**Kick-off: compact robot floor sweeper**

A homeware brand wants a low-priced cordless robot sweeper for small flats with hard floors. It will sell under the brand's label, and we make it under contract: 200,000 a year. The buyer switches it on and leaves it. It wanders about the room, turns away from whatever it hits, picks up dirt and leaves the floor dry-wiped.

**Use**
- Sweep a path at least 130 mm wide, at 0.15 m/s or more.
- Pick up dust, hair, fine sand and crumbs of 1 mm, and keep the fine dust inside.
- Hold 20 g of dirt. Emptying needs no tools.
- Cross tile edges 1 mm high.
- One press starts it and one press stops it.

**Size and strength**
- No more than 200 mm across, with everything that sticks out.
- Pass under furniture that stands 65 mm off the floor.
- No more than 300 g.
- Survive a 50 N push by hand on the nose, on the access cover and on the control.

**Power**
- The rating label is agreed: 3.7 V, 2.8 W, 30 minutes a charge.
- Recharge within two hours from a 5 V USB port, through the brand's existing lead. Its barrel plug is 3.5 x 1.35 mm, centre positive.
- There are children in these homes, so the battery must be out of reach without a tool.

**Cost**
- Aim for US$6 ex works, packed. At that price every motor, sensor and line of firmware has to earn its place.

Processes and suppliers are open. Please come back with a layout, a parts list and a verdict on each target above.

# The design

**1. What the targets ask for**

- Energy: 2.8 W for half an hour is 1.4 Wh.
- Strength: the 50 N push outweighs the robot (about 2 N) many times, so it sizes the axle and the lid.
- Cost: US$6 rules out sensing and steering electronics unless nothing mechanical will do.

**2. Turning away from a wall without sensing it**

Two separately driven wheels with bump switches would work, but with a fan they need three motors, switches and a controller. A fixed driven axle is cheaper and stays pressed against the first wall.

I put both wheels on one axle in a turret that swivels freely, driven down its own swivel axis.

- A 20:10 bevel pair steps up to the axle, so the upright shaft carries twice the axle's torque.
- Tyre radius is 8 mm and half track 11.7 mm. Since 2 x 8 = 16 mm exceeds 11.7 mm, a blocked robot swings its turret before both tyres spin.
- One tyre slips first, at 1/(1 + 16/11.7) = 0.42 of the total grip. With an estimated 0.87 N of grip, that is about 0.4 N. Normal drag must stay below it.

**3. One motor for the wheels and both brushes**

A motor for each brush would double the motor count. One 130-size motor drives the wheels and both brushes.

- Three spur stages of 10:42 give 74:1 to the turret shaft and 37:1 to the axle. At 9,600 rpm the axle turns at 259 rpm, which is 0.22 m/s on 16 mm tyres.
- Rated torque at the axle is 0.7 mN m x 37 x 0.85⁴ = 13.5 mN m. The turret swings at 0.4 N x 8 mm = 3.2 mN m. The brushes take about a quarter of the motor's torque, which still leaves enough.
- The second gear's shaft carries a geared pulley that meshes with a twin, so the brushes turn opposite ways and throw dirt inward.
- Rubber bands run from 6 mm to 15 mm pulleys and turn the brushes at 218 rpm. Gears would have to bridge 48 mm on each side; a band does it in one piece and slips when a brush jams.
- The brushes are 62 mm across, at x = ±45 mm, and sweep 152 mm. They leave 28 mm between them, which the 43 mm inlet covers.

Meshing gears alternate acetal and PA6. The two geared pulleys are the exception: they are one acetal moulding used twice.

**4. Enough air to lift a crumb**

A fan on the drive motor would slow whenever the wheels worked hard. A second motor of the same type carries a 40 mm impeller directly.

- At 9,300 rpm the tip runs at 19.5 m/s. Taking 0.4 of ρu² gives about 180 Pa.
- I expect about 1 l/s. Through the 201 mm² inlet that is 5 m/s, and 5.8 m/s at the top of the tray's chimney.
- The filter is the tray's own top, so the dirt leaves the robot with the tray. About 1,400 mm² of felt is open.
- The fan can run with the lid off, so its eye has a grille. Six spokes alone would leave gaps of 6.3 mm, and a small child's finger of 5.6 mm would reach the blades. A ring across the spokes leaves no gap over 3.3 mm. About 250 mm² stays open, more than the inlet has, and the ring costs some 2 Pa. The grille is still to be proved with a child's test finger.

**5. Fitting it into a 160 mm disc**

From nose to tail: turret, cell, dust tray, fan. The cell lies crosswise in the strip between turret and tray.

Both motors stand upright. Lying down they would be lower, but the turret shaft, brush pulleys and impeller all turn about upright axes and would need crossed gears. Upright, the body is 55 mm high and the button's top 55.3 mm.

**6. What trails behind**

Two idlers and the turret make three points of support. The mop hangs by its front hem and only its tail lies on the floor, pressing with an estimated 0.1 N. A mop that carried weight would use up the 0.4 N of drag. A rubber scraper behind the inlet runs 0.2 mm off the floor.

**7. Where a 50 N push goes**

- Nose: 25 N a wheel, 2.3 mm outside the axle's step down to 1.6 mm. That gives 57 N mm / 0.40 mm³ = 143 MPa, under half the 300 MPa or so at which cold-drawn C10C yields.
- Lid: a strip 57 mm square and 1.8 mm thick, held at two edges only, sees 713 / 30.8 = 23 MPa, against some 40 MPa at yield for ABS. The real lid is wider and rests on more than two edges.
- Button: two posts of the base and two props on the gearbox plate back the board around the switch.

**8. Power and leads**

- One protected 14500 cell, 3.7 V and 500 mAh, holds 1.85 Wh, and still 1.48 Wh when aged to 80%. A 400 mAh cell would age to 1.18 Wh, short of the 1.4 Wh needed. The cell lies behind a screwed door.
- The charger gives 0.4 A. At 0.3 A the cell would take 100 minutes before the taper, too close to two hours.
- Each press of a momentary switch flips a latch on the board. The latch gates one transistor for both motors, which ramps them up. A flat battery or a charging lead clears the latch, so the first press after charging starts the robot; a self-locking switch would have to be pressed off first. Each motor has a 0.5 A resettable fuse, against 1.4 A at stall.
- Three plugged pairs run to the motors and the charge socket. Nine forks on the base hold the leads clear of bands and tray. No lead crosses a moving joint.
- The cell's coupler comes out with the cell, so it is plugged outside the bay.

**9. Making it at 200,000 a year**

- Plastic pieces: injection moulded, mostly with 1.2 mm walls and 1° draft, finer on ribs and bores. ABS for the housing and fan casing; PP for tray, wheels, idlers, brush hubs and impeller; PA6 for the gearbox; acetal for the turret and brush spindles; TPE for tyres.
- Turret shaft, pulley shaft, axle and pulley pin: cold headed and knurled. Hubs press home on a collar, a shoulder or their own blind floor, or flush with the shaft's end, so no press needs a depth gauge.
- Mop, filter cloth and cell pad: die cut. Scraper: extruded and cut off. Board: two-layer FR4, etched and reflowed, then its switch and headers soldered in.
- Bought: motors, cell, switch, connectors, charge socket, capacitors, bands, tufts, mop tape, plain pins and screws.

**10. Assembly and service**

1. Drive unit: gear pin and turret into the gearbox plate, turret shaft up through it, output gear, second gear with its shaft, motor, first gear, cover with the twin pulley on it, then the pulley on the second gear's shaft. Then axle with wheels, and turret cap.
2. Base: idlers with their pins, scraper, brush spindles, drive unit, bands.
3. Fan motor with plate and impeller, then fan cover.
4. Charge socket, board and plugs; cell and door from below.
5. Button, shell and six screws from below.
6. Brushes, mop, tray, filter, lid.

In use, the lid, tray and filter lift out by hand. The brushes pull off and the mop peels off. The cell needs one screw; the bands need the shell off.

**11. Check against the brief**

- Path 130 mm: met, 152 mm.
- Speed 0.15 m/s: 0.22 m/s worked out; to be tested on a low cell.
- Pick-up and fine dust: to be tested. Coarse grit will stay on the floor.
- Turning away from what it hits: worked out on an estimated grip; to be tested with the real grip and drag.
- Dry-wiped floor: not shown. The mop wipes 72 mm of the 152 mm swept and leaves the rest to later passes. If a trial room shows unwiped strips, the mop must be wider.
- 20 g of dirt: to be tested. About 50 ml lies under the filter, but only some 27 ml below the chimney's mouth. Fluff above that can fall back. 20 g fits below the mouth only at 0.74 g/ml or denser; lighter dirt needs a taller chimney or a larger tray.
- Emptying without tools: met.
- Tile edge 1 mm: missed from rest; on the move, to be tested. The lowest rigid parts, the brush hubs, clear the floor by 1.6 mm. But if both idlers meet the edge square on from rest, they need about tan 30° x 1 N = 0.6 N, more than the 0.4 N that swings the turret, so the robot must cross on its momentum. Running, it has 0.5 x 0.21 kg x 0.22² = 5 mJ for a lift of 1 N x 1 mm = 1 mJ. From rest the tyres fail at the edge too: they need about tan 29° x 1 N = 0.55 N, so larger idlers alone are no cure. Is crossing on the move enough for the buyer?
- One press on, one press off: met, even after a flat battery or a charging lead has stopped the motors, since both clear the latch.
- 200 mm across: met, 168 mm from a brush tip to the far rim.
- 65 mm high: met, 55.3 mm.
- 300 g: estimated at 210 g, perhaps 240 g; to be weighed.
- 50 N pushes: axle and lid work out; shell, gearbox plate, idler bearings, button, switch and board to be tested.
- 3.7 V, 2.8 W, 30 minutes: 1.85 / 2.8 gives 40 minutes. With the cell aged to 80%, 1.48 / 2.8 gives 32 minutes, and the margin is thin; to be tested.
- Charging in two hours: 500 / 400 gives 75 minutes plus the final taper; to be tested.
- Existing lead: met, with a 3.5 x 1.35 mm socket. Its rear tag, the centre pin's, takes the positive lead.
- Battery behind a tool: met.
- US$6: not costed; the parts list, assembly and packing must be priced before release. The free turret, the shared drive motor, moulded bearings and the absence of sensors serve it.

Weak spots still open:
- With wheels and turret both held, a stalled motor loads the bevel pinion to about 52 MPa until the fuse trips, and damp PA6 yields at 45 to 50 MPa. The pinion needs a glass-filled grade before release; its face is already about a third of the cone distance, the usual limit.
- Along a side wall the tufts stop 4 mm short. Moving the brushes out would close that; the buyer has yet to be asked.

**12. A standing start at a tile edge**

The turret swings at 0.42 x 0.87 N = 0.37 N. To climb 1 mm from rest with all of that under a load of 1 N, a wheel needs a radius of at least 1 / (1 - cos 20.3°) = 16 mm. The mop and the brushes use up part of the force, so tyres and idlers must be more than 32 mm across; how much more depends on their drag, which is still to be measured. Such wheels, and a half track of more than 23 mm to suit, need a wider turret and a new layout round it, which has still to be worked out.

The model that follows doesn't have them. This holds up its release unless the buyer accepts crossing on the move, and so do the proof of the fan's grille, the bevel pinion's new grade and the costing.

design.py (build123d, millimetres) builds the pieces and their assembly, and ends with product, the parts list, where each made piece names the folder of its shop programs. Its other words: bodies: what moves as one, the first standing still; joins: how the copies of a body hold; joints: a tree, each at 0 in the pose drawn; holds_by: the pair that keeps a setting, or hand, or load; flexible: thin and springy; couples: gears, screws, belts and cables; rolls: how it runs on the floor; cables: drawn only; order: each copy with the way it comes from, and how far; show: about six seconds of the product at work; along: threaded on before the wire is fixed; planet: wheels on a carrier; in_place: wound, tied or threaded where it sits; limbs: a latch, tab or flap that bends as part of its piece; yearly: how many are made in a year; spec: the ratings, loads, sizes and flows of such a product; turn: leaves its place by turning; drives: what moves each axis; tools: tool points with their payload. Part 1 of 3:

FILE: design.py
"""Compact bump-and-go floor sweeper. The nose points to +y, the exhaust to -y."""

import functools
import math

from build123d import *


# Mouldings
WALL = 1.2
RIB = 1.0
DRAFT = 1.0
FINE_DRAFT = 0.6  # ribs, bosses and bores
GAP = 0.3  # between mouldings that pass each other
LEAD = 0.3  # lead-in chamfers

# Shafts and screws
SHAFT_D = 2
RUN_PLAY, GRIP = 0.15, 0.06  # of a shaft in its greased bore, and of a hub on its knurl
PRESS_D, RUN_D = SHAFT_D - GRIP, SHAFT_D + RUN_PLAY
SHAFT_CHAMFER, COLLAR_D, COLLAR_T, HUB_FLOOR = 0.2, 3.6, 0.8, 0.9  # each hub is pressed home on a collar, a shoulder or its own floor, or flush with its shaft's end
BOSS_D, PILOT_D, CLEAR_D, PILOT_DEPTH = 4, 1.6, 2.3, 8  # for 2 mm tapping screws
LUG_D, LUG_T = 6.4, 1.4
CASE_BOSS_D, CASE_PILOT_D, CASE_CLEAR_D = 4.6, 1.8, 2.6  # for 2.3 mm tapping screws
CASE_CIRCLE_R, CASE_ANGLES = 68.5, (0, 51, 129, 180, 238, 302)
CASE_WELL_D, CASE_SEAT_Z, CASE_JOINT_Z = 5.2, 36.4, 38

# Body
BODY_R, SHELL_R, RIM_R = 80, 79.5, 78.5
SEAM_Z, TOP_Z = 20, 55
BELLY_Z, BELLY_R, KNEE_Z = 5, 74, 13  # the base's underside and its chamfer
DECK_Z = BELLY_Z + WALL
DISC_R, GROOVE_R, GROOVE_Z = 70, 73.5, 53.2
CORNER_ROUND, RIM_ROUND, EDGE_ROUND = 1, 0.8, 0.4
NOTCH_AT, NOTCH_W, NOTCH_LEAN, NOTCH_R = (78, 10), 7, 18, 74.5
RECESS_W, RECESS_R, LEDGE_Z = 39, 75.3, 40  # thumb recess behind the lid
LIP_Z = TOP_Z - 1.5  # the rim is cut down to this at notches and recess
VENTS, VENT_W, VENT_PITCH, VENT_R, VENT_Z = 7, 2.8, 5.25, 75.8, 30
DIMPLE_D, DIMPLE_DEPTH = 1.8, 0.2
PORT_ANGLE, PORT_W, PORT_Z = 189, 4.6, 22.3
RIM_RIBS, RIM_RIB_R, RIM_RIB_Z = 8, 75.3, 22.5  # they centre the shell

# Lid and button
LID_W, LID_FRONT, LID_CORNER = 97, 15.5, 10
STEP_W, STEP_DEPTH, STEP_RUN = 44, 3.5, 4
LATCH_YS, LATCH_W, LATCH_TIP_W, LATCH_SWING, CATCH_Z, BARB, BARB_W = (1, -38), 7, 3.6, 1, 44, 0.5, 3.2
NAIL_W = 34  # the gap under the lid's rear edge
NAIL_DEPTH, NAIL_H, SCOOP_R, SCOOP_DEPTH = 2.5, 0.9, 66.5, 1.2
LATCH_X = LID_W / 2 - WALL  # outer face of the lid's legs
CATCH_X = LATCH_X + 0.2
BUTTON_AT, BUTTON_D, BUTTON_Z = (0, 30), 22, TOP_Z + 0.3
DISH_W, DISH_DEPTH = 1.5, 1  # the blend round the button
COLLAR_Z, FLANGE_D = 51.5, 25
SYMBOL_R, SYMBOL_W, SYMBOL_DEPTH, SYMBOL_OPEN = 7.6, 1.3, 0.25, 40

# Air path
# The fan's 180 Pa draw about 1 l/s, which rises at 5 m/s in the inlet and leaves the chimney at 5.8 m/s.
INLET_Y, INLET_L, INLET_W, INLET_LIP_Z, INLET_FRONT_Z, INLET_TOP_Z = -5, 43, 4.8, 2.5, 3.5, 11
WELL_Y, WELL_L, WELL_W, WELL_Z, WELL_WALL = -4.8, 82, 25, 8, 1
WELL_CORNER, KEY_CORNER = 4, 8  # one unlike corner keys the tray and the filter
MOUTH, MOUTH_Z = 1.2, 40.3  # well and tray widen by this under the filter
SHELF_W, SHELF_REAR, SHELF_CORNER, SHELF_Z = 57, -59, 12, 46.3  # the clean air's way to the fan
TRAY_WALL, TRAY_TOP_Z, WEIR_W, CHIMNEY_Z = 0.85, 52.9, 54, 28
FILTER_Z, CLOTH_T, FILTER_PLAY, FILTER_RIM, FILTER_RIM_Z, FILTER_BARS = 41.5, 0.5, 0.15, 2.2, 46, 5
CLIP_W, CLIP_T, CLIP_Z, CLIP_BARB = 5, 0.95, 51, 0.45  # the filter clicks into the tray
FAN_AT, IMPELLER_D, BLADES, BLADE_ROOT_R, BLADE_SWEEP, BLADE_H = (0, -44), 40, 9, 8, 25, 4.7
SCROLL_AT, SCROLL_R, SCROLL_TOP_Z, EYE_D, GUARD_SPOKES = (1.8, -44.5), 23, 45, 22, 6
DUCT_W, DUCT_R, CHUTE_Y, CHUTE_R = 36, 72, -65.2, 77.3
FAN_LUG_R, FAN_LUG_ANGLES = 27.8, (40, 180, 335)
SCRAPER_L, SCRAPER_T, SCRAPER_Y, SCRAPER_LIP_T, SCRAPER_RAKE = 47, 1.5, -10.3, 0.5, 20
SCRAPER_Z = 0.2  # the lip trails just off the floor, and a tile's edge lifts it with 0.1 N
MOP_L, MOP_W, MOP_T, MOP_FRONT_Y, MOP_CORNER = 72, 32, 1.5, -21, 2
MOP_HEM, MOP_DROOP, MOP_BEND_R, MOP_SET = 10, 12, 4, 2.5  # only the hem is held; the rest trails, and presses on the floor with 0.1 N
TAPE_L, TAPE_W, TAPE_T = 64, 8, 1.5
HEM_Z = BELLY_Z - TAPE_T - MOP_T

# Size 130 motors
CAN_D, CAN_FLATS, CAN_L, END_CAP_L = 20.1, 15.1, 25, 5
MOTOR_BOSS_D, MOTOR_BOSS_H, MOTOR_SHAFT_L = 6.1, 1.6, 9
TAG_X, TAG_W, TAG_T, TAG_L = 6.6, 2, 0.4, 3
MOTOR_Z = 35  # front faces of both motors
SEAT_Z, SEAT_OPEN, CRADLE_Z = MOTOR_Z - CAN_L, 15.8, 22
FAN_DECK_Z = MOTOR_Z + WALL
IMPELLER_Z = FAN_DECK_Z + 1.3

# Gearbox: three spur stages of 10 : 42
MODULE, PINION_TEETH, WHEEL_TEETH, PULLEY_TEETH = 0.5, 10, 42, 18
PRESSURE_ANGLE, SHIFT, PULLEY_SHIFT, THINNING = 20, 0.3, 0.08, 0.05
STAGE = WHEEL_TEETH / PINION_TEETH
CENTRES = MODULE * (PINION_TEETH + WHEEL_TEETH) / 2 - 0.05  # the load pushes the gears apart by their bearings' play
WHEEL_T, PINION_T, HUB_D = 2.5, 4.5, 5
TURRET_AT, MOTOR_AT = (0, 50), (28.8, 54)
PULLEY_X = MODULE * PULLEY_TEETH / 2
SECOND_AT = (PULLEY_X, TURRET_AT[1] + math.sqrt(CENTRES**2 - PULLEY_X**2))
TWIN_AT = (-PULLEY_X, SECOND_AT[1])
PLATE_Z, PLATE_TOP_Z, ROOF_Z = 26, 27.4, 41.5
OUTPUT_Z, SECOND_Z, FIRST_Z, MOTOR_PINION_Z, PULLEY_Z = 29.9, 29.2, 33, 37, 43.4  # undersides
MOTOR_PINION_T, MOTOR_PINION_D, END_PLAY = 4, 6, 0.2  # the pinion passes through the motor's pilot
MOTOR_PILOT_D, MOTOR_PILOT_Z, PINION_ROOM_D = MOTOR_BOSS_D + 0.1, 36.4, 7.2
GEAR_ROOM_R, MOTOR_ROOM_R, MOTOR_ROOM_Y, SCREW_ROOM_R = 11.8, 8.2, 4, 3
CLOSING_SCREWS = ((-14, 50), (17, 41.5))
MOUNT_R, MOUNT_ANGLES = 22, (125, 215, 305)
GEAR_PIN_L, GEAR_PIN_Z, PULLEY_SHAFT_L, TWIN_BOSS_Z = 14, 28.5, 23, 37.8
PULLEY_SHAFT_Z = PLATE_Z + END_PLAY
PULLEY_FLOOR_Z, GEAR_STOP_Z = PULLEY_SHAFT_Z + PULLEY_SHAFT_L, ROOF_Z - END_PLAY - COLLAR_T

# Turret: a bevel pair of 20 : 10 turns the axle
BEVEL_MODULE, BEVEL_TEETH, BEVEL_PINION_TEETH, BEVEL_FACE = 0.7, 20, 10, 2.5
OPENING_D, TYRE_D, TYRE_W, WHEEL_D, WHEEL_X, TREADS = 34, 16, 4.2, 12, 11.7, 20
AXLE_Z, AXLE_L, AXLE_END_D = TYRE_D / 2, 27, 1.6  # the pinion passes over the wheel's seat
BEVEL_BACK, BEVEL_PINION_BACK, BEVEL_PINION_NOSE = 5.9, 7.3, 2  # from the apex
TURRET_L, TURRET_W, TURRET_CORNER, TURRET_ROOF_Z, TURRET_SCREW_Y = 15.8, 16.2, 2.8, 16.7, 10.6
SHOULDER_D, SHOULDER_Z, JOURNAL_D, JOURNAL_Z = 7.8, 21, 5.4, 28.5
CAP_T, BOWL_W, BOWL_Z = 1.6, 9.8, 3.3
TURRET_SHAFT_Z, TURRET_SHAFT_L, TURRET_SHAFT_D = 11.5, 31, 3

# Side brushes, a mirror pair
BRUSH_X, BRUSH_Y, BRUSH_R, TUFTS, TUFT_PHASE = 45, 35.5, 31, 12, 10
TUFT_D, TUFT_DEPTH, TUFT_Z, TUFT_DROOP, TUFT_TIP_W = 2.2, 3, 3.9, 12, 7
BRUSH_HUB_D, BRUSH_HUB_Z, BRUSH_RING_Z, BRUSH_TOP_Z = 18, 1.6, 6.2, 8.6
BRUSH_WELL_D, BRUSH_WELL_Z, TOWER_Z, TOWER_D = 21, 9, 44, 7
SQUARE, SPINDLE_D, SPINDLE_TOP_D, SHANK_D = 3, 4, 4.6, 3.4
CLICK_Z, CLICK_BARB, CLICK_ANGLE, SPLIT_W, SPLIT_Z = 3.5, 0.45, 60, 1.1, 12.5  # the spindle's split tip clicks into the hub
BAND_D, BAND_Z, SMALL_PULLEY_D, LARGE_PULLEY_D, PULLEY_W, PULLEY_RIM = 1.2, 48, 6, 15, 3.8, 0.8
BAND_SPAN = math.dist(SECOND_AT, (BRUSH_X, BRUSH_Y))

# Idlers
IDLER_X, IDLER_Y, IDLER_D, IDLER_W, IDLER_PIN_L = 48, -38, 14.5, 6, 16
IDLER_Z, HOOD_W, HOOD_D = IDLER_D / 2, 7, 16.4
TONGUE_L, TONGUE_W, TONGUE_BARB, SLIT = 12, 3, 0.8, 1  # the pin slides in along the deck, and a tongue springs up behind it

# Cell, board and socket
CELL_D, CELL_L, CELL_X, CELL_Y = 14.3, 52, -28.5, 19.6  # 14500 can with its protection board
CELL_Z = DECK_Z + CELL_D / 2
BAY_L, BAY_W, BAY_Z, LEAD_SLOT_W, DOOR_SCREW_X, DOOR_CUP_Z = 64, 15.4, 21.9, 7, 28, 8.4
PAD_X, PAD_L, PAD_W, PAD_T, PAD_CORNER = 12, 20, 10, 2, 1
COUPLER_X, COUPLER_L, COUPLER_W, COUPLER_H, COUPLER_PITCH, CELL_PLUG_OUT = -22, 15, 7, 4, 2.5, 6  # JST RCY
COUPLER_Z = CELL_Z + (CELL_D + COUPLER_H) / 2  # it lies on the cell
POCKET_Z, CHANNEL_W, HATCH_L, HATCH_W = 24.8, 5.8, 7.8, 4.8  # in the bay's roof: the socket's pocket, the plug's channel and the leads' hatch
BOARD_Y, BOARD_L, BOARD_W, BOARD_CORNER, BOARD_T, BOARD_Z = 25, 45, 21, 1, 1.6, 37.4
BOARD_TOP_Z = BOARD_Z + BOARD_T
BOARD_SCREWS, BOARD_PROPS = ((-10, 25.5), (10, 25.5)), ((-5.5, 34.5), (5.5, 34.5))
PLUG_X, PLUG_FRONT_Y, PLUG_PITCH, PLUG_H, PLUG_HOLE_D = 18, 30.5, 2, 8, 0.75  # JST PH
PLUGS = {"drive": (PLUG_X, PLUG_FRONT_Y), "fan": (PLUG_X, CELL_Y), "charge": (-PLUG_X, PLUG_FRONT_Y)}
CELL_PADS_AT, CELL_PADS_PITCH, CELL_HOLE_D = (-PLUG_X, CELL_Y), 4.2, 0.85
SWITCH_W, SWITCH_H, SWITCH_OUT, STEM_W, SWITCH_TRAVEL = 7, 7.2, 12, 3, 2.5  # stock 7 x 7 momentary switch, to its data sheet
SWITCH_PITCH, SWITCH_ROWS, SWITCH_HOLE_D = 2.54, 5, 0.9
SOCKET_R, SOCKET_L, SOCKET_W, SOCKET_H, SOCKET_AXIS = 77.9, 11.5, 6.4, 6.5, 3.6  # barrel socket 3.5 x 1.35
SOCKET_TAGS, SOCKET_SADDLES = (5.8, 10.8), (3, 8.4)  # behind its face
SOCKET_Z = PORT_Z - SOCKET_AXIS
WIRE_D, WIRE_BEND, WIRE_LIFT = 1.0, 3.4, 1.5
DROP_X, RUN_X, RUN_Y = 26.5, 46, -22  # the leads drop beside the board and run round the tray's well
FORK_SLOT, FORK_L, FORK_H = 1.8, 2.4, 5  # each fork pinches one pair
FORKS = [((DROP_X, 37), 90, DECK_Z), ((32, CELL_Y), 0, BAY_Z + WALL), ((-DROP_X, CELL_Y), 90, POCKET_Z + WALL),  # place, way of the leads, foot
         *[((side * RUN_X, y), 90, DECK_Z) for side in (-1, 1) for y in (4, -13)], *[((x, RUN_Y), 0, DECK_Z) for x in (36, 14)]]

UP = (Align.CENTER, Align.CENTER, Align.MIN)
DOWN = (Align.CENTER, Align.CENTER, Align.MAX)


def polar(radius, angle, about=(0, 0)):
    return about[0] + radius * math.cos(math.radians(angle)), about[1] + radius * math.sin(math.radians(angle))


def bearing(a, b):
    return math.degrees(math.atan2(b[1] - a[1], b[0] - a[0]))


def off_centre(edge):
    return math.hypot(edge.center().X, edge.center().Y)


def lean(height, angle=FINE_DRAFT):
    return abs(height) * math.tan(math.radians(angle))


FIRST_AT = polar(CENTRES, bearing(SECOND_AT, MOTOR_AT) - math.degrees(math.acos(math.dist(SECOND_AT, MOTOR_AT) / 2 / CENTRES)), SECOND_AT)
CASE_SCREWS = [polar(CASE_CIRCLE_R, a) for a in CASE_ANGLES]
MOUNT_SCREWS = [polar(MOUNT_R, a, TURRET_AT) for a in MOUNT_ANGLES]
FAN_SCREWS = [polar(FAN_LUG_R, a, SCROLL_AT) for a in FAN_LUG_ANGLES]
TURRET_SCREWS = [(0, -TURRET_SCREW_Y), (0, TURRET_SCREW_Y)]
BRUSHES = [(BRUSH_X, BRUSH_Y), (-BRUSH_X, BRUSH_Y)]
IDLERS = [(IDLER_X, IDLER_Y), (-IDLER_X, IDLER_Y)]
DOOR_SCREW = (DOOR_SCREW_X, CELL_Y)


# Features

def prism(sketch, z0, z1, taper=0, mode=Mode.ADD):
    """Extrudes a sketch from z0 to z1, up or down, its sides leaning in by the taper."""
    solids = [Solid.extrude(Pos(0, 0, z0) * face, (0, 0, z1 - z0)) for face in sketch.faces()]
    if taper:
        neutral = Plane((0, 0, z0), z_dir=(0, 0, z1 - z0))
        solids = [s.draft([f for f in s.faces() if abs(f.normal_at().Z) < 0.5], neutral, taper) for s in solids]
    add(solids, mode=mode)


def turned(points, places=((0, 0),), mode=Mode.ADD):
    """Revolves a section of (radius, z) about an upright axis at each place."""
    solid = Solid.revolve(Face(Wire.make_polygon([(r, 0, z) for r, z in points])), 360, Axis.Z)
    add([Pos(*at) * solid for at in places], mode=mode)


def post(places, d, tip, root, taper=FINE_DRAFT, mode=Mode.ADD):
    """A round boss, or a core, that is d across at its tip and widens toward its root."""
    turned([(0, tip), (d / 2, tip), (d / 2 + lean(root - tip, taper), root), (0, root)], places, mode)


def bore(places, d, mouth, end, taper=0, lead=LEAD):
    """A hole with a lead-in at its mouth."""
    inward = math.copysign(lead, end - mouth)
    turned([(0, mouth), (d / 2 + lead, mouth), (d / 2, mouth + inward), (d / 2 - lean(end - mouth, taper), end), (0, end)], places, Mode.SUBTRACT)


def rounded(length, width, corner=0, at=(0, 0), grow=0, angle=0):
    with BuildSketch() as outline:
        with Locations(at):
            if corner:
                RectangleRounded(length + 2 * grow, width + 2 * grow, corner + grow, rotation=angle)
            else:
                Rectangle(length + 2 * grow, width + 2 * grow, rotation=angle)
    return outline.sketch


def hull(circles):
    """The taut outline round (centre, radius) circles that are listed anticlockwise."""
    sides = []
    for (a, ra), (b, rb) in zip(circles, circles[1:] + circles[:1]):
        sides.append(bearing(a, b) - math.degrees(math.acos((ra - rb) / math.dist(a, b))))
    with BuildLine() as outline:
        for k, (centre, r) in enumerate(circles):
            following, next_r = circles[(k + 1) % len(circles)]
            CenterArc(centre, r, sides[k - 1], (sides[k] - sides[k - 1]) % 360)
            Line(polar(r, sides[k], centre), polar(next_r, sides[k], following))
    return outline.wire()


def flank(module, teeth, shift, thinning, most_d=math.inf):
    """Root, start of the involute, its middle and the tip, each as radius and half the tooth's angle."""
    alpha, pitch_r = math.radians(PRESSURE_ANGLE), module * teeth / 2
    base_r, root_r = pitch_r * math.cos(alpha), pitch_r - module * (1.25 - shift)
    tip_r = min(pitch_r + module * min(1 + shift, 1.2), most_d / 2)
    half = (module * (math.pi / 2 + 2 * shift * math.tan(alpha)) - thinning) / (2 * pitch_r) + math.tan(alpha) - alpha
    start = max(base_r, root_r)
    radii = [root_r, start, (2 * start + tip_r) / 3, tip_r]
    rolls = [math.acos(min(base_r / r, 1)) for r in radii]
    return [(r, math.degrees(half - math.tan(a) + a)) for r, a in zip(radii, rolls)]


def gear_outline(teeth, shift, most_d=math.inf):
    root, start, middle, tip = flank(MODULE, teeth, shift, THINNING, most_d)
    edges = []
    for k in range(teeth):
        at = lambda point, side: Vector(polar(point[0], 360 * k / teeth + side * point[1]))
        for side in (-1, 1):
            edges.append(Edge.make_three_point_arc(at(start, side), at(middle, side), at(tip, side)))
            if start[0] > root[0]:
                edges.append(Edge.make_line(at(root, side), at(start, side)))
        edges.append(Edge.make_line(at(tip, -1), at(tip, 1)))
        edges.append(Edge.make_line(at(root, 1), polar(root[0], 360 * (k + 1) / teeth - root[1])))
    return Face(Wire(edges))


def bevel_gaps(teeth, mate, shift):
    """Cuts the tooth gaps of a straight bevel gear whose apex is the origin."""
    cone = math.atan2(teeth, mate)
    virtual = teeth / math.cos(cone)
    points = flank(BEVEL_MODULE, virtual, shift, 2 * THINNING)
    points.append((points[-1][0] + BEVEL_MODULE / 2, points[-1][1]))
    pitch_point = Vector(teeth, 0, mate) * BEVEL_MODULE / 2
    back_cone = Plane(pitch_point, x_dir=(math.cos(cone), 0, -math.sin(cone)), z_dir=pitch_point)
    at = lambda point, side: back_cone.from_local_coords(polar(point[0], side * (180 / virtual - point[1]), (-BEVEL_MODULE * virtual / 2, 0)))
    sections = []
    for size in (0.55, 1.3):
        root, start, middle, tip, clear = [[at(point, side) * size for side in (-1, 1)] for point in points]
        edges = [Edge.make_line(*root), Edge.make_line(*clear)]
        for k in (0, 1):
            edges += [Edge.make_three_point_arc(start[k], middle[k], tip[k]), Edge.make_line(tip[k], clear[k])]
            if (start[k] - root[k]).length > 0.01:
                edges.append(Edge.make_line(root[k], start[k]))
        sections.append(Wire(edges))
    with PolarLocations(0, teeth):
        add(Solid.make_loft(sections, ruled=True), mode=Mode.SUBTRACT)


def band_groove(pitch_d, z):
    """Cuts a vee of 60 degrees in which the band lies at the pitch diameter."""
    apex = pitch_d / 2 - BAND_D
    floor, rim = pitch_d / 2 - BAND_D / 2 - 0.1, pitch_d / 2 + PULLEY_RIM + 0.2
    turned([(floor, z - lean(floor - apex, 30)), (rim, z - lean(rim - apex, 30)), (rim, z + lean(rim - apex, 30)), (floor, z + lean(floor - apex, 30))], mode=Mode.SUBTRACT)


# Outlines that several pieces share

def notch_outline(radius, grow=0):
    with BuildSketch() as outline:
        for side in (-1, 1):
            with Locations((side * NOTCH_AT[0], NOTCH_AT[1])):
                Rectangle(20, NOTCH_W + 2 * grow, rotation=-side * NOTCH_LEAN)
        Circle(radius - grow, mode=Mode.SUBTRACT)
    return outline.sketch


def rear_outline(width, radius, count=1, pitch=0):
    with BuildSketch() as outline:
        with Locations((0, -BODY_R)), GridLocations(pitch, 0, count, 1):
            Rectangle(width, 30)
        Circle(radius, mode=Mode.SUBTRACT)
    return outline.sketch


def lid_outline(radius, grow=0):
    side, front = LID_W / 2 + grow, LID_FRONT + grow
    shoulder = STEP_W / 2 - lean(grow, math.degrees(math.atan2(STEP_DEPTH, STEP_RUN)) / 2)
    right = [(side, -BODY_R), (side, front), (shoulder, front), (shoulder - STEP_RUN, front - STEP_DEPTH)]
    with BuildSketch() as outline:
        Polygon(*right, *[(-x, y) for x, y in reversed(right)], align=None)
        fillet([v for v in outline.vertices() if v.Y > 0 and abs(v.X) > STEP_W], LID_CORNER + grow)
        fillet([v for v in outline.vertices() if v.Y > 0 and abs(v.X) < STEP_W / 2 + 1], 1)
        Circle(radius, mode=Mode.INTERSECT)
    return outline.sketch


def well_outline(grow=0):
    with BuildSketch() as outline:
        with Locations((0, WELL_Y)):
            Rectangle(WELL_L + 2 * grow, WELL_W + 2 * grow)
        *plain, key = sorted(outline.vertices(), key=lambda v: v.X + v.Y)
        fillet(plain, WELL_CORNER + grow)
        fillet(outline.vertices().sort_by_distance(key)[0], KEY_CORNER + grow)
    return outline.sketch


def scoop_outline(grow=0):
    with BuildSketch() as outline:
        add(rear_outline(NAIL_W + 2 * grow, SCOOP_R - grow))
        Circle(DISC_R + 0.6 + grow, mode=Mode.INTERSECT)
    return outline.sketch


def shelf_outline(grow=0):
    return rounded(SHELF_W, -SHELF_REAR, SHELF_CORNER, (0, SHELF_REAR / 2), grow)


def inlet_outline(grow=0):
    with BuildSketch() as outline:
        with Locations((0, INLET_Y)):
            SlotOverall(INLET_L + 2 * grow, INLET_W + 2 * grow)
    return outline.sketch


def port_outline():
    with BuildSketch(Plane.YZ.rotated((0, 0, PORT_ANGLE)).offset(SHELL_R)) as outline:
        with Locations((0, PORT_Z - PORT_W)):
            SlotOverall(3 * PORT_W, PORT_W, rotation=90)
    return outline.sketch


def latch_outline(inner, outer, width, ys=LATCH_YS):
    with BuildSketch() as outline:
        with Locations(*[(side * (inner + outer) / 2, y) for side in (-1, 1) for y in ys]):
            Rectangle(outer - inner, width)
    return outline.sketch


def can_outline(grow=0, at=(0, 0), angle=0):
    with BuildSketch() as outline:
        with Locations(at):
            Circle(CAN_D / 2 + grow)
            Rectangle(2 * CAN_D, CAN_FLATS + 2 * grow, rotation=angle, mode=Mode.INTERSECT)
    return outline.sketch


def gearbox_outline(grow=0):
    x, y = MOTOR_AT
    rooms = [(SECOND_AT, GEAR_ROOM_R), (CLOSING_SCREWS[0], SCREW_ROOM_R), (TURRET_AT, GEAR_ROOM_R), (CLOSING_SCREWS[1], SCREW_ROOM_R),
             ((x, y - MOTOR_ROOM_Y), MOTOR_ROOM_R), ((x, y + MOTOR_ROOM_Y), MOTOR_ROOM_R)]
    return Face(hull([(at, r + grow) for at, r in rooms]))


def scroll_outline(grow=0):
    """The fan's casing: a circle off the impeller's centre, and a duct from its wide side to the rear."""
    r, half = SCROLL_R + grow, DUCT_W / 2 + grow
    with BuildSketch() as outline:
        Polygon((-half, -BODY_R), (half, -BODY_R), (half, CHUTE_Y - 4), polar(r, -20, SCROLL_AT), (-half, SCROLL_AT[1]), align=None)
        with Locations(SCROLL_AT):
            Circle(r)
        Circle(DUCT_R + grow, mode=Mode.INTERSECT)
    return outline.sketch


def lugs_outline(screws, about, reach):
    with BuildSketch() as outline:
        for at in screws:
            with Locations(Location(at, bearing(at, about))):
                Circle(LUG_D / 2)
                Rectangle(reach, LUG_D, align=(Align.MIN, Align.CENTER))
    return outline.sketch


def turret_outline():
    with BuildSketch() as outline:
        add(rounded(TURRET_L, TURRET_W, TURRET_CORNER, grow=WALL))
        SlotCenterToCenter(2 * TURRET_SCREW_Y, BOSS_D + 0.6, rotation=90)
    return outline.sketch


# Shell

@functools.cache
def shell_body(inset=0):
    """The shell as one solid; with an inset, the room under its wall."""
    top, groove = TOP_Z - inset, GROOVE_Z - inset
    with BuildPart() as body:
        turned([(0, SEAM_Z - inset), (SHELL_R - inset, SEAM_Z - inset), (RIM_R - inset, top), (0, top)])
        with BuildSketch(Plane.XZ):
            Polygon((DISC_R - inset, top), (DISC_R + 0.1 - inset, groove), (GROOVE_R - LEAD + inset, groove), (GROOVE_R + inset, top), align=None)
        revolve(axis=Axis.Z, mode=Mode.SUBTRACT)
        prism(notch_outline(NOTCH_R, inset), TOP_Z, SEAM_Z - 2, DRAFT, Mode.SUBTRACT)
        prism(rear_outline(RECESS_W + 2 * inset, RECESS_R - inset), TOP_Z, LEDGE_Z - inset, DRAFT, Mode.SUBTRACT)
        if not inset:
            prism(notch_outline(GROOVE_R - 1), TOP_Z, LIP_Z, DRAFT, Mode.SUBTRACT)
            prism(rear_outline(RECESS_W, GROOVE_R - 1), TOP_Z, LIP_Z, DRAFT, Mode.SUBTRACT)
            fillet([e for e in body.edges().filter_by(GeomType.HYPERBOLA) if off_centre(e) > RIM_R], CORNER_ROUND)
            fillet([e for e in body.edges().group_by(Axis.Z)[-1] if off_centre(e) > GROOVE_R + 0.1], RIM_ROUND)
            fillet(body.edges().filter_by(GeomType.CIRCLE).filter_by(lambda e: round(e.radius, 2) in (DISC_R, GROOVE_R)), EDGE_ROUND)
        prism(lid_outline(DISC_R + 2, GAP + inset), TOP_Z, groove, mode=Mode.SUBTRACT)  # the lid's seat
        prism(well_outline(min(inset, WELL_WALL)), GROOVE_Z, WELL_Z - inset, DRAFT, Mode.SUBTRACT)  # tray well
        prism(well_outline(MOUTH + min(inset, WELL_WALL)), GROOVE_Z, MOUTH_Z - inset, DRAFT, Mode.SUBTRACT)
        prism(shelf_outline(inset), GROOVE_Z, SHELF_Z - inset, DRAFT, Mode.SUBTRACT)  # duct to the fan
        prism(scoop_outline(inset), GROOVE_Z, GROOVE_Z - SCOOP_DEPTH - inset, DRAFT, Mode.SUBTRACT)  # room for a thumbnail under the lid
    return body.part


@functools.cache
def shell_room():
    """The room in the shell, less the bosses and ribs that hang in it"""
    with BuildPart() as room:
        add(shell_body(WALL))
        post(CASE_SCREWS, CASE_BOSS_D, CASE_JOINT_Z, TOP_Z, mode=Mode.SUBTRACT)
        post([BUTTON_AT], FLANGE_D + 2 * GAP, COLLAR_Z, TOP_Z, DRAFT, Mode.SUBTRACT)
        for at in BRUSHES:  # these back the spindles while a brush is pushed on
            prism(rounded(HUB_D, WALL, at=at), TOP_Z - WALL, BAND_Z + PULLEY_W / 2 + 2 * END_PLAY, DRAFT, Mode.SUBTRACT)
        prism(rounded(8, 1.5, at=polar(SOCKET_R + 1, PORT_ANGLE), angle=PORT_ANGLE), TOP_Z, SOCKET_Z + SOCKET_H + 0.1, FINE_DRAFT, Mode.SUBTRACT)  # holds the socket down
        prism(latch_outline(CATCH_X, CATCH_X + WALL, LATCH_W), GROOVE_Z - WALL, CATCH_Z, FINE_DRAFT, Mode.SUBTRACT)  # catches for the lid
    return room.part


def vent_slots():
    with BuildPart() as slots:
        with BuildSketch(mode=Mode.PRIVATE) as outline:
            add(rear_outline(VENT_W, VENT_R, VENTS, VENT_PITCH))
            fillet([v for v in outline.vertices() if v.Y > -BODY_R], 0.7)
        prism(outline.sketch, LEDGE_Z, VENT_Z, DRAFT)
    return slots.part


def make_shell():
    with BuildPart() as shell:
        add(shell_body())
        prism(well_outline(WELL_WALL), GROOVE_Z, WELL_Z - WALL, DRAFT)
        prism(well_outline(), GROOVE_Z, WELL_Z, DRAFT, Mode.SUBTRACT)
        prism(well_outline(MOUTH), GROOVE_Z, MOUTH_Z, DRAFT, Mode.SUBTRACT)
        prism(shelf_outline(), GROOVE_Z, SHELF_Z, DRAFT, Mode.SUBTRACT)
        add(shell_room(), mode=Mode.SUBTRACT)
        add(vent_slots(), mode=Mode.SUBTRACT)
        extrude(port_outline(), 2 * WALL, both=True, mode=Mode.SUBTRACT)
        hole = BUTTON_D / 2 + GAP
        turned([(0, TOP_Z), (hole + DISH_W, TOP_Z), (hole, TOP_Z - DISH_DEPTH), (hole - lean(TOP_Z - COLLAR_Z), COLLAR_Z), (0, COLLAR_Z)], [BUTTON_AT], Mode.SUBTRACT)
        post([(0, -(DISC_R + GROOVE_R) / 2)], DIMPLE_D, GROOVE_Z - DIMPLE_DEPTH, GROOVE_Z, 30, Mode.SUBTRACT)
        bore(CASE_SCREWS, CASE_PILOT_D, CASE_JOINT_Z, TOP_Z - WALL - 0.2, FINE_DRAFT)
        prism(inlet_outline(WALL + GAP), WELL_Z, WELL_Z - WALL, mode=Mode.SUBTRACT)
        post([FAN_AT], EYE_D + 2 * (WALL + GAP), SHELF_Z - WALL, SHELF_Z, 0, Mode.SUBTRACT)
        for y, swing in zip(LATCH_YS, (0, LATCH_SWING)):  # the rear slots leave room for the lid to tilt up
            prism(latch_outline(LATCH_X - RIB - 2 * BARB - GAP, CATCH_X, LATCH_W + 2 * GAP + swing, [y - swing / 2]), GROOVE_Z, GROOVE_Z - WALL, mode=Mode.SUBTRACT)
    return shell.part


def nail_slot():
    with BuildPart() as slot:
        prism(rear_outline(NAIL_W, DISC_R - NAIL_DEPTH), GROOVE_Z, GROOVE_Z + NAIL_H, DRAFT)
    return slot.part


def make_lid():
    """A flat plate that suction draws onto its seat all round the wells."""
    with BuildPart() as lid:
        prism(lid_outline(DISC_R), GROOVE_Z, TOP_Z)
        fillet([e for e in lid.edges().filter_by(Axis.Z) if e.center().Y < 0], CORNER_ROUND)
        fillet(lid.faces().sort_by(Axis.Z)[-1].edges(), EDGE_ROUND)
        add(nail_slot(), mode=Mode.SUBTRACT)
        for at in [(side * (LATCH_X - RIB / 2), y) for side in (-1, 1) for y in LATCH_YS]:  # spring legs, tapered so that they swing out of their slots
            sections = ((RIB + 0.15, LATCH_W, GROOVE_Z), (RIB - 0.08, LATCH_TIP_W, CATCH_Z - 2.7))
            loft([rounded(t, w, at=at).moved(Pos(0, 0, z)) for t, w, z in sections], ruled=True)
        with BuildSketch(*[Plane.XZ.offset(-y) for y in LATCH_YS]):  # barbs, ramped both ways so that a thumb lifts the lid off
            crest = CATCH_X + 0.05 + BARB
            Polygon((LATCH_X - 0.3, CATCH_Z + 0.45), (LATCH_X - 0.3, CATCH_Z - 2.6), (crest, CATCH_Z - 0.8), (crest, CATCH_Z - 0.55), align=None)
            mirror(about=Plane.YZ)
        extrude(amount=BARB_W / 2, both=True)
    return lid.part


def make_button():
    flange, socket = COLLAR_Z - END_PLAY, BOARD_TOP_Z + SWITCH_OUT
    with BuildPart() as button:
        post([(0, 0)], BUTTON_D, BUTTON_Z, flange, DRAFT)
        fillet(button.edges().sort_by(Axis.Z)[-1], RIM_ROUND)
        post([(0, 0)], FLANGE_D, flange - WALL, flange, 0)
        post([(0, 0)], BUTTON_D - 2 * WALL, BUTTON_Z - WALL - SYMBOL_DEPTH, flange - WALL, DRAFT, Mode.SUBTRACT)
        prism(rounded(STEM_W, STEM_W, grow=WALL), BUTTON_Z - WALL, socket - 2, DRAFT)  # grips the switch's stem
        prism(rounded(STEM_W - GRIP, STEM_W - GRIP), socket - 2, socket, mode=Mode.SUBTRACT)
        post([(0, 0)], STEM_W - 0.6, BUTTON_Z - WALL - SYMBOL_DEPTH, socket, mode=Mode.SUBTRACT)
        with BuildSketch(Plane.XY.offset(BUTTON_Z)):  # sunk power symbol
            SlotArc(Edge.make_circle(SYMBOL_R, start_angle=90 + SYMBOL_OPEN, end_angle=450 - SYMBOL_OPEN), SYMBOL_W)
            with Locations((0, SYMBOL_R * 0.6)):
                SlotOverall(SYMBOL_R + SYMBOL_W, SYMBOL_W, rotation=90)
        extrude(amount=-SYMBOL_DEPTH, mode=Mode.SUBTRACT)
    return button.part


# Base

@functools.cache
def base_body(inset=0):
    """The base as one solid, which runs on past the seam when it is inset."""
    over = 2 * (RIM_RIB_Z - SEAM_Z)
    right = [(BELLY_R, BELLY_Z), (BODY_R - lean(SEAM_Z - KNEE_Z, DRAFT), KNEE_Z), (BODY_R + lean(over, DRAFT), SEAM_Z + over)]
    with BuildPart() as body:
        with BuildSketch(Plane.XZ) as section:
            Polygon(*right, *[(-r, z) for r, z in reversed(right)], align=None)
            fillet([v for v in section.vertices() if v.Y < SEAM_Z], 3)
            if inset:
                offset(amount=-inset)
            split(bisect_by=Plane.YZ)
        revolve(axis=Axis.Z)
        prism(notch_outline(NOTCH_R, inset - lean(TOP_Z - SEAM_Z, DRAFT) + lean(SEAM_Z, DRAFT)), 0, SEAM_Z + over, DRAFT, Mode.SUBTRACT)
        if not inset:
            split(bisect_by=Plane.XY.offset(SEAM_Z), keep=Keep.BOTTOM)
    return body.part


@functools.cache
def base_hollows(grow=0):
    """What opens to the floor: screw wells, turret opening, brush wells, cell bay, inlet and idler hoods; grown, their walls"""
    foot = BELLY_Z + grow / 2
    with BuildPart() as hollows:
        for at in IDLERS:
            prism(rounded(HOOD_W, HOOD_D, at=at, grow=grow), foot, IDLER_Z + HOOD_D / 2 + grow, DRAFT)
        fillet(hollows.edges().filter_by(Axis.X).group_by(Axis.Z)[-1], HOOD_D / 2 - 1 + grow)
        post(CASE_SCREWS, CASE_WELL_D + 2 * grow, CASE_JOINT_Z + WALL if grow else CASE_SEAT_Z, foot)
        post([TURRET_AT], OPENING_D + 2 * grow, PLATE_Z, foot)
        post(BRUSHES, BRUSH_WELL_D + 2 * grow, BRUSH_WELL_Z + grow, foot, 3 * DRAFT)
        prism(rounded(BAY_L, BAY_W, 1, (0, CELL_Y), grow), foot, BAY_Z + grow, FINE_DRAFT)
        prism(rounded(COUPLER_L, COUPLER_W, at=(COUPLER_X + COUPLER_L / 2, CELL_Y), grow=GAP + grow), BAY_Z, POCKET_Z + grow, FINE_DRAFT)
        prism(rounded(COUPLER_X + BAY_L / 2 - 1, CHANNEL_W, at=((COUPLER_X - BAY_L / 2 + 1) / 2, CELL_Y), grow=grow), BAY_Z, POCKET_Z + grow, FINE_DRAFT)
        prism(inlet_outline(grow), foot if grow else INLET_LIP_Z, INLET_TOP_Z, DRAFT)
    return hollows.part


def base_ribs():
    """Ribs that centre the shell, and the socket's saddles"""
    with BuildPart() as ribs:
        for k in range(RIM_RIBS):
            angle = 360 * (k + 0.5) / RIM_RIBS
            prism(rounded(2 * (BODY_R - RIM_RIB_R), RIB + 0.3, at=polar(BODY_R, angle), angle=angle), BELLY_Z, RIM_RIB_Z, FINE_DRAFT)
        for back in SOCKET_SADDLES:
            prism(rounded(RIB + 0.35, SOCKET_W + 3.2, at=polar(SOCKET_R - back, PORT_ANGLE), angle=PORT_ANGLE), BELLY_Z, SOCKET_Z + 2.8, FINE_DRAFT)
        prism(rounded(SOCKET_L, SOCKET_W + 0.2, at=polar(SOCKET_R - SOCKET_L / 2, PORT_ANGLE), angle=PORT_ANGLE), SOCKET_Z + 2.8, SOCKET_Z, mode=Mode.SUBTRACT)
        prism(rounded(1.6, SOCKET_W + 3.2, at=polar(SOCKET_R - SOCKET_L - 0.7, PORT_ANGLE), angle=PORT_ANGLE), BELLY_Z, PORT_Z + 1, FINE_DRAFT)  # takes the plug's push
        for side in (-90, 90):  # and these tie it to the rim
            at = polar(SOCKET_W / 2 + 0.7, PORT_ANGLE + side, polar(SOCKET_R, PORT_ANGLE))
            prism(rounded(2 * SOCKET_L + 1.4, RIB + 0.25, at=at, angle=PORT_ANGLE), BELLY_Z, SOCKET_Z - TAG_L - 0.5, FINE_DRAFT)
        prism(rounded(5, RIB + 0.3, at=polar(SOCKET_R - SOCKET_L - 3, PORT_ANGLE), angle=PORT_ANGLE), BELLY_Z, PORT_Z, FINE_DRAFT)
        add(base_body(WALL / 2), mode=Mode.INTERSECT)
        inside = SHELL_R - WALL - 0.15
        turned([(inside, SEAM_Z), (BODY_R + 1, SEAM_Z), (BODY_R + 1, RIM_RIB_Z), (inside - 0.8, RIM_RIB_Z), (inside, SEAM_Z + 1)], mode=Mode.SUBTRACT)
    return ribs.part


def lead_slots():
    """The cell's leads loop out at the bay's end. The coupler's slack lead slides through a hatch, so that the coupler comes out with the cell"""
    with BuildPart() as slots:
        prism(rounded(5, LEAD_SLOT_W + 0.4, at=(-BAY_L / 2 - 0.3, CELL_Y)), POCKET_Z + WALL, DECK_Z, FINE_DRAFT)
        prism(rounded(HATCH_L, HATCH_W, at=(COUPLER_X + COUPLER_L + HATCH_L / 2, CELL_Y)), POCKET_Z + WALL, BAY_Z, FINE_DRAFT)
    return slots.part


def pin_notches():
    with BuildPart() as notches:
        for at in IDLERS:
            prism(rounded(HOOD_W + 2 * WALL + 0.2, RUN_D, at=at), BELLY_Z, IDLER_Z + SHAFT_D / 2)
    return notches.part


def idler_keepers():
    """The deck closes each pin's bearings from below; a stop and a barbed tongue shut the pin in endwise"""
    end = IDLER_PIN_L / 2 + END_PLAY
    for x, y in IDLERS:
        side = math.copysign(1, x)
        tip = x - side * end
        with BuildSketch(mode=Mode.PRIVATE) as slit:
            add(rounded(TONGUE_L + SLIT, TONGUE_W + 2 * SLIT, at=(tip - side * (TONGUE_L - SLIT) / 2, y)))
            add(rounded(TONGUE_L, TONGUE_W, at=(tip - side * TONGUE_L / 2, y)), mode=Mode.SUBTRACT)
        prism(slit.sketch, BELLY_Z, DECK_Z, mode=Mode.SUBTRACT)
        barb = [(0, DECK_Z), (0, DECK_Z + TONGUE_BARB), (0.6, DECK_Z + TONGUE_BARB), (3, DECK_Z)]
        add(Solid.extrude(Face(Wire.make_polygon([(tip - side * back, y - TONGUE_W / 2, z) for back, z in barb])), (0, TONGUE_W, 0)))
        prism(rounded(WALL, TONGUE_W, at=(x + side * (end + WALL / 2), y)), DECK_Z, IDLER_Z + SHAFT_D / 2, DRAFT)


def lead_forks():
    """Pairs of prongs that keep the leads clear of the bands and of the shell's well while the shell goes on"""
    thick = RIB + 0.2
    for at, angle, foot in FORKS:
        for side in (-90, 90):
            prism(rounded(FORK_L, thick, at=polar((FORK_SLOT + thick) / 2, angle + side, at), angle=angle), foot, foot + FORK_H, DRAFT)


def make_base():
    with BuildPart() as base:
        add(base_body())
        add(base_body(WALL), mode=Mode.SUBTRACT)
        add(base_ribs())
        add(base_hollows(WALL))
        prism(inlet_outline(WALL), BELLY_Z, INLET_LIP_Z, DRAFT)
        prism(rounded(2 * INLET_L, INLET_W, at=(0, INLET_Y + INLET_W / 2)), INLET_LIP_Z, INLET_FRONT_Z, DRAFT, Mode.SUBTRACT)  # crumbs pass under the front lip
        prism(rounded(SCRAPER_L, SCRAPER_T, at=(0, SCRAPER_Y), grow=WALL), BELLY_Z, INLET_LIP_Z, DRAFT)
        prism(rounded(SCRAPER_L + END_PLAY, SCRAPER_T - 0.2, at=(0, SCRAPER_Y)), INLET_LIP_Z, BELLY_Z, mode=Mode.SUBTRACT)  # grips the scraper
        post(BRUSHES, TOWER_D, TOWER_Z, BRUSH_WELL_Z)
        post(MOUNT_SCREWS, BOSS_D, PLATE_Z, DECK_Z)
        post(FAN_SCREWS, BOSS_D, MOTOR_Z, DECK_Z, 0.5)
        post(BOARD_SCREWS, BOSS_D, BOARD_Z, BAY_Z)
        for angle in MOUNT_ANGLES:  # ties to the turret's collar
            prism(rounded(MOUNT_R - OPENING_D / 2, RIB + 0.35, at=polar((MOUNT_R + OPENING_D / 2) / 2, angle, TURRET_AT), angle=angle), DECK_Z, PLATE_Z - 3, FINE_DRAFT)
        for at in FAN_SCREWS:  # gussets
            prism(rounded(BOSS_D + 6, RIB + 0.2, at=at), DECK_Z, CRADLE_Z - 6, FINE_DRAFT)
        prism(can_outline(WALL + 0.35, FAN_AT), DECK_Z, CRADLE_Z, FINE_DRAFT)  # the fan motor's cradle
        prism(can_outline(0.2, FAN_AT), CRADLE_Z, SEAT_Z, FINE_DRAFT, Mode.SUBTRACT)
        prism(rounded(SEAT_OPEN + 0.3, CAN_D, at=FAN_AT), CRADLE_Z, DECK_Z, FINE_DRAFT, Mode.SUBTRACT)
        add(base_hollows(), mode=Mode.SUBTRACT)
        add(lead_slots(), mode=Mode.SUBTRACT)
        for side in (-1, 1):  # end stops for the cell
            prism(rounded(RIB + 0.3, 3.4, at=(CELL_X - 0.8, CELL_Y + side * (BAY_W / 2 - 1.2))), BAY_Z, DECK_Z, FINE_DRAFT)
        post([DOOR_SCREW], BOSS_D, DOOR_CUP_Z, BAY_Z)
        cell_end = CELL_X + CELL_L + GAP
        prism(rounded(DOOR_SCREW_X - cell_end, RIB + 0.3, at=((DOOR_SCREW_X + cell_end) / 2, CELL_Y)), BAY_Z, DOOR_CUP_Z + RIB, FINE_DRAFT)
        add(pin_notches(), mode=Mode.SUBTRACT)
        idler_keepers()
        lead_forks()
        bore(BRUSHES, SPINDLE_TOP_D + 0.3, TOWER_Z, BRUSH_WELL_Z, 0.55)
        bore(CASE_SCREWS, CASE_BOSS_D + GAP, CASE_JOINT_Z + WALL, CASE_JOINT_Z)
        post(CASE_SCREWS, CASE_CLEAR_D, CASE_JOINT_Z, CASE_SEAT_Z, 0, Mode.SUBTRACT)
        for screws, mouth in ((MOUNT_SCREWS, PLATE_Z), (FAN_SCREWS, MOTOR_Z), (BOARD_SCREWS, BOARD_Z)):
            bore(screws, PILOT_D, mouth, mouth - PILOT_DEPTH, FINE_DRAFT)
        bore([DOOR_SCREW], PILOT_D, DOOR_CUP_Z, DOOR_CUP_Z + PILOT_DEPTH, FINE_DRAFT)
    return base.part


def make_cell_door():
    """Hooks in with a tongue and takes one screw"""
    end = -BAY_L / 2 + GAP
    with BuildPart() as door:
        prism(rounded(BAY_L, BAY_W, 1, grow=-GAP), BELLY_Z, DECK_Z)
        with BuildSketch(Plane.XZ):
            Polygon((end + WALL, DECK_Z), (end + WALL, DECK_Z + WALL), (end - 1.9, DECK_Z + WALL), (end - 1.9, DECK_Z + LEAD), (end - 1.5, DECK_Z + 0.1), (end, DECK_Z + 0.1), (end, DECK_Z), align=None)
        extrude(amount=LEAD_SLOT_W / 2 - GAP, both=True)
        post([(DOOR_SCREW_X, 0)], 6.8, DOOR_CUP_Z, DECK_Z, DRAFT)
        bore([(DOOR_SCREW_X, 0)], 4.6, BELLY_Z, DOOR_CUP_Z - WALL)
        post([(DOOR_SCREW_X, 0)], CLEAR_D, DOOR_CUP_Z, BELLY_Z, 0, Mode.SUBTRACT)
        prism(rounded(WALL, 8, at=(DOOR_SCREW_X - 7, 0)), BELLY_Z, BELLY_Z + LEAD, mode=Mode.SUBTRACT)  # nail groove
    return door.part


# Underside

def make_idler():
    half, r = IDLER_W / 2, IDLER_D / 2
    with BuildPart() as idler:
        with BuildSketch(Plane.XZ):
            with BuildLine():
                Polyline((r - 0.7, half - 0.2), (r - 1.7, half - 0.2), (r - 1.8, WALL / 2), (2.3, WALL / 2), (2.2, half + 0.2), (RUN_D / 2 + LEAD, half + 0.2), (RUN_D / 2, half - 0.1), (RUN_D / 2, 0))
                mirror(about=Plane.XZ)
                ThreePointArc((r - 0.7, half - 0.2), (r, 0), (r - 0.7, 0.2 - half))
            make_face()
        revolve(axis=Axis.Z)
    return idler.part


def scraper_section():
    """A foot for the base's slot, and a thin lip that is raked back."""
    half, rise = SCRAPER_T / 2, SCRAPER_LIP_T / math.cos(math.radians(SCRAPER_RAKE))
    tip = half - lean(INLET_LIP_Z - SCRAPER_Z, 90 - SCRAPER_RAKE)
    return [(half - LEAD, BELLY_Z), (LEAD - half, BELLY_Z), (-half, BELLY_Z - LEAD), (-half, INLET_LIP_Z - lean(SCRAPER_T, SCRAPER_RAKE) + rise),
            (tip, SCRAPER_Z + rise), (tip, SCRAPER_Z), (half, INLET_LIP_Z), (half, BELLY_Z - LEAD)]


def make_scraper():
    with BuildPart() as scraper:
        with BuildSketch(Plane.YZ):
            Polygon(*scraper_section(), align=None)
        extrude(amount=SCRAPER_L / 2, both=True)
    return scraper.part


MOP_KNEE = MOP_HEM + lean(MOP_BEND_R, MOP_DROOP / 2)  # from its front edge, on the underside
MOP_HEEL = MOP_KNEE + lean(HEM_Z, 90 - MOP_DROOP)

def make_mop():
    """Hangs by its hem and trails on the floor, so that the idlers carry the robot. Its front edge is on y = 0."""
    skew = lean(MOP_T, MOP_DROOP / 2)
    inside = [(-MOP_KNEE, HEM_Z), (-MOP_HEEL - skew, MOP_T)]
    outside = [(-MOP_KNEE - skew, HEM_Z + MOP_T), (-MOP_HEEL, 0)]
    with BuildPart() as mop:
        with BuildSketch(Plane.YZ) as section:
            Polygon((0, HEM_Z), (0, HEM_Z + MOP_T), outside[0], inside[1], (-MOP_W, MOP_T), (-MOP_W, 0), outside[1], inside[0], align=None)
            for corners, radius in ((inside, MOP_BEND_R), (outside, MOP_BEND_R + MOP_T)):
                fillet([section.vertices().sort_by_distance(at)[0] for at in corners], radius)
        extrude(amount=MOP_L / 2, both=True)
        fillet(mop.edges().filter_by(Axis.Z), MOP_CORNER)
    return mop.part


def make_mop_tape():
    with BuildPart() as tape:
        prism(rounded(TAPE_L, TAPE_W), 0, TAPE_T)
    return tape.part


def make_cell_pad():
    with BuildPart() as pad:
        prism(rounded(PAD_L, PAD_W, PAD_CORNER), 0, PAD_T)
    return pad.part


# Tray and filter

def tray_grow(z, inset=0):
    """How far the tray's lower wall, or a face so far inside it, lies outside the well's outline at that height."""
    return -GAP - lean(GROOVE_Z - z, DRAFT) - inset


def tray_body(inset=0):
    with BuildPart() as body:
        prism(well_outline(tray_grow(TRAY_TOP_Z, inset)), TRAY_TOP_Z, WELL_Z + inset, DRAFT)
        prism(well_outline(tray_grow(TRAY_TOP_Z, inset) + MOUTH), TRAY_TOP_Z, FILTER_Z - TRAY_WALL + inset, DRAFT)  # its step is the filter's seat
    return body.part


def weir_cut():
    with BuildPart() as weir:
        prism(rounded(WEIR_W, 9, at=(0, WELL_Y - WELL_W / 2)), TRAY_TOP_Z, SHELF_Z, 10)
    return weir.part


def clip_face(z):
    """The x of the tray's inner end face above the filter's seat."""
    return WELL_L / 2 + MOUTH + tray_grow(z, TRAY_WALL)


def clip_slots():
    foot = FILTER_Z - TRAY_WALL
    with BuildPart() as slots:
        with BuildSketch(Plane.XZ.offset(-WELL_Y)):
            Polygon((clip_face(foot), foot), (WELL_L, foot), (WELL_L, CLIP_Z), (clip_face(CLIP_Z), CLIP_Z), align=None)
            mirror(about=Plane.YZ)
        extrude(amount=CLIP_W / 2 + GAP, both=True)
    return slots.part


def chimney_bore(grow=0):
    """A socket for the base's inlet, and above it a bore that is no wider than the inlet."""
    shoulder = INLET_TOP_Z + GAP + grow
    with BuildPart() as chimney:
        prism(inlet_outline(WALL + GAP + grow), WELL_Z, shoulder, 2 * DRAFT)
        prism(inlet_outline(grow - lean(INLET_TOP_Z - INLET_LIP_Z, DRAFT)), shoulder, CHIMNEY_Z, FINE_DRAFT)
    return chimney.part


def make_dust_tray():
    with BuildPart() as tray:
        add(tray_body())
        add(tray_body(TRAY_WALL), mode=Mode.SUBTRACT)
        add(chimney_bore(TRAY_WALL))  # the chimney keeps the dust from falling back
        add(chimney_bore(), mode=Mode.SUBTRACT)
        add(weir_cut(), mode=Mode.SUBTRACT)  # the clean air leaves over the rear wall
        add(clip_slots(), mode=Mode.SUBTRACT)
    return tray.part


FRAME_Z = FILTER_Z + CLOTH_T
FILTER_GROW = MOUTH + tray_grow(FRAME_Z, TRAY_WALL) - FILTER_PLAY


def make_filter_frame():
    """The tray's top: the cloth lies under it, so the dust stays in the tray. Its fin lifts the shut tray out, and a firm pull opens it."""
    deck, top = FRAME_Z + WALL, GROOVE_Z - END_PLAY
    with BuildPart() as frame:
        prism(well_outline(FILTER_GROW), FRAME_Z, FILTER_RIM_Z, DRAFT)
        prism(well_outline(FILTER_GROW - RIB - 0.1), FILTER_RIM_Z, deck, DRAFT, Mode.SUBTRACT)
        prism(rounded(2 * WELL_L, CLIP_W + 2 * SLIT, at=(0, WELL_Y)), deck, FILTER_RIM_Z, mode=Mode.SUBTRACT)  # frees the clips
        with BuildSketch(mode=Mode.PRIVATE) as windows:
            add(well_outline(FILTER_GROW - FILTER_RIM))
            with Locations((0, WELL_Y)), GridLocations(WELL_L / (FILTER_BARS + 1), 0, FILTER_BARS, 1):
                Rectangle(WALL + LEAD, WELL_W, mode=Mode.SUBTRACT)
        prism(windows.sketch, FRAME_Z, deck, mode=Mode.SUBTRACT)
        prism(rounded(WALL + LEAD, WELL_W + 2 * FILTER_GROW - RIB, at=(0, WELL_Y)), deck, top, DRAFT)
        with BuildSketch(Plane.XZ.offset(-WELL_Y)):
            root, neck, crest = clip_face(FRAME_Z) - FILTER_PLAY, clip_face(CLIP_Z) - FILTER_PLAY, clip_face(CLIP_Z) + CLIP_BARB
            Polygon((root - CLIP_T, FRAME_Z), (root, FRAME_Z), (neck, CLIP_Z - 2.5), (crest, CLIP_Z - CLIP_BARB - LEAD), (crest, CLIP_Z - CLIP_BARB),
                    (neck, CLIP_Z + FILTER_PLAY), (neck, CLIP_Z + RIB), (neck - CLIP_T, CLIP_Z + RIB), align=None)
            mirror(about=Plane.YZ)
        extrude(amount=CLIP_W / 2, both=True)
    return frame.part


def make_filter_cloth():
    """Its edge is the seal between the frame and the tray."""
    with BuildPart() as cloth:
        prism(well_outline(FILTER_GROW), 0, CLOTH_T)
    return cloth.part


# Fan

def chute_body(grow=0):
    with BuildPart() as chute:
        with BuildSketch(mode=Mode.PRIVATE) as outline:
            with Locations((0, CHUTE_Y + grow)):
                Rectangle(DUCT_W + 2 * grow, 15, align=(Align.CENTER, Align.MAX))
            if grow:
                Circle(CHUTE_R, mode=Mode.INTERSECT)
        prism(outline.sketch, FAN_DECK_Z, VENT_Z - grow, DRAFT)
    return chute.part


def make_fan_plate():
    with BuildPart() as plate:
        prism(scroll_outline(WALL), MOTOR_Z, FAN_DECK_Z)
        prism(lugs_outline(FAN_SCREWS, SCROLL_AT, LUG_D), MOTOR_Z, FAN_DECK_Z)
        post(FAN_SCREWS, LUG_D - 0.2, MOTOR_Z - 1, MOTOR_Z, 0)
        bore(FAN_SCREWS, BOSS_D + 0.2, MOTOR_Z - 1, MOTOR_Z, lead=0.2)  # sockets for the posts
        post(FAN_SCREWS, CLEAR_D, MOTOR_Z, FAN_DECK_Z, 0, Mode.SUBTRACT)
        add(chute_body(WALL))
        add(chute_body(), mode=Mode.SUBTRACT)
        prism(can_outline(0.1 + WALL, FAN_AT), MOTOR_Z, MOTOR_Z - 2.8, DRAFT)  # skirt on the motor's flats
        prism(can_outline(0.15, FAN_AT), MOTOR_Z - 2.8, MOTOR_Z, DRAFT, Mode.SUBTRACT)
        bore([FAN_AT], MOTOR_BOSS_D + 0.1, MOTOR_Z, FAN_DECK_Z)
        with BuildSketch(mode=Mode.PRIVATE) as lip:  # centres the cover
            with Locations(SCROLL_AT):
                Circle(SCROLL_R - 0.15)
                Circle(SCROLL_R - 0.15 - RIB, mode=Mode.SUBTRACT)
                with Locations((0, -SCROLL_R / 3)):
                    Rectangle(3 * SCROLL_R, SCROLL_R, align=(Align.CENTER, Align.MAX), mode=Mode.SUBTRACT)
        prism(lip.sketch, FAN_DECK_Z, FAN_DECK_Z + 0.6)
    return plate.part


def make_fan_cover():
    with BuildPart() as cover:
        prism(scroll_outline(WALL), FAN_DECK_Z, SCROLL_TOP_Z, DRAFT)
        prism(lugs_outline(FAN_SCREWS, SCROLL_AT, LUG_D), FAN_DECK_Z, FAN_DECK_Z + LUG_T)
        prism(scroll_outline(), FAN_DECK_Z, SCROLL_TOP_Z - WALL, DRAFT, Mode.SUBTRACT)
        post(FAN_SCREWS, CLEAR_D, FAN_DECK_Z, FAN_DECK_Z + LUG_T, 0, Mode.SUBTRACT)
        post([FAN_AT], EYE_D + 2 * WALL, SCROLL_TOP_Z + WALL, SCROLL_TOP_Z, 5)  # enters the shell's shelf
        post([FAN_AT], EYE_D, SCROLL_TOP_Z + WALL, SCROLL_TOP_Z - WALL, 0, Mode.SUBTRACT)
        with BuildSketch(mode=Mode.PRIVATE) as guard:
            with Locations(FAN_AT):
                ring = (HUB_D * 0.7 + EYE_D / 2) / 2  # leaves gaps of 3.3 mm, too narrow for a small child's finger
                Circle(ring + RIB / 2)
                Circle(ring - RIB / 2, mode=Mode.SUBTRACT)
                Circle(HUB_D * 0.7)
                with PolarLocations(HUB_D / 2, GUARD_SPOKES):
                    Rectangle(RIB, EYE_D / 2 + 0.2, align=(Align.CENTER, Align.MIN))
        prism(guard.sketch, SCROLL_TOP_Z, SCROLL_TOP_Z + WALL)
    return cover.part


def make_impeller():
    """Pressed on by a flat ram until its hub is flush with the end of the 130 motor's shaft."""
    top = MOTOR_Z + MOTOR_SHAFT_L - IMPELLER_Z
    with BuildPart() as impeller:
        Cylinder(IMPELLER_D / 2, RIB, align=UP)
        post([(0, 0)], HUB_D, top, RIB, DRAFT)
        with BuildSketch(mode=Mode.PRIVATE) as blades:  # swept back for a clockwise turn
            with PolarLocations(BLADE_ROOT_R, BLADES):
                Rectangle(IMPELLER_D / 2, RIB + 0.1, rotation=BLADE_SWEEP, align=(Align.MIN, Align.CENTER))
            Circle(IMPELLER_D / 2 - 0.1, mode=Mode.INTERSECT)
        prism(blades.sketch, RIB, RIB + BLADE_H, DRAFT)
        bore([(0, 0)], PRESS_D, 0, top)
    return impeller.part


# Gearbox

def motor_pocket(grow=0):
    with BuildPart() as pocket:
        prism(can_outline(0.25 + grow, MOTOR_AT, 90), PLATE_TOP_Z, SEAT_Z - grow, FINE_DRAFT)
    return pocket.part
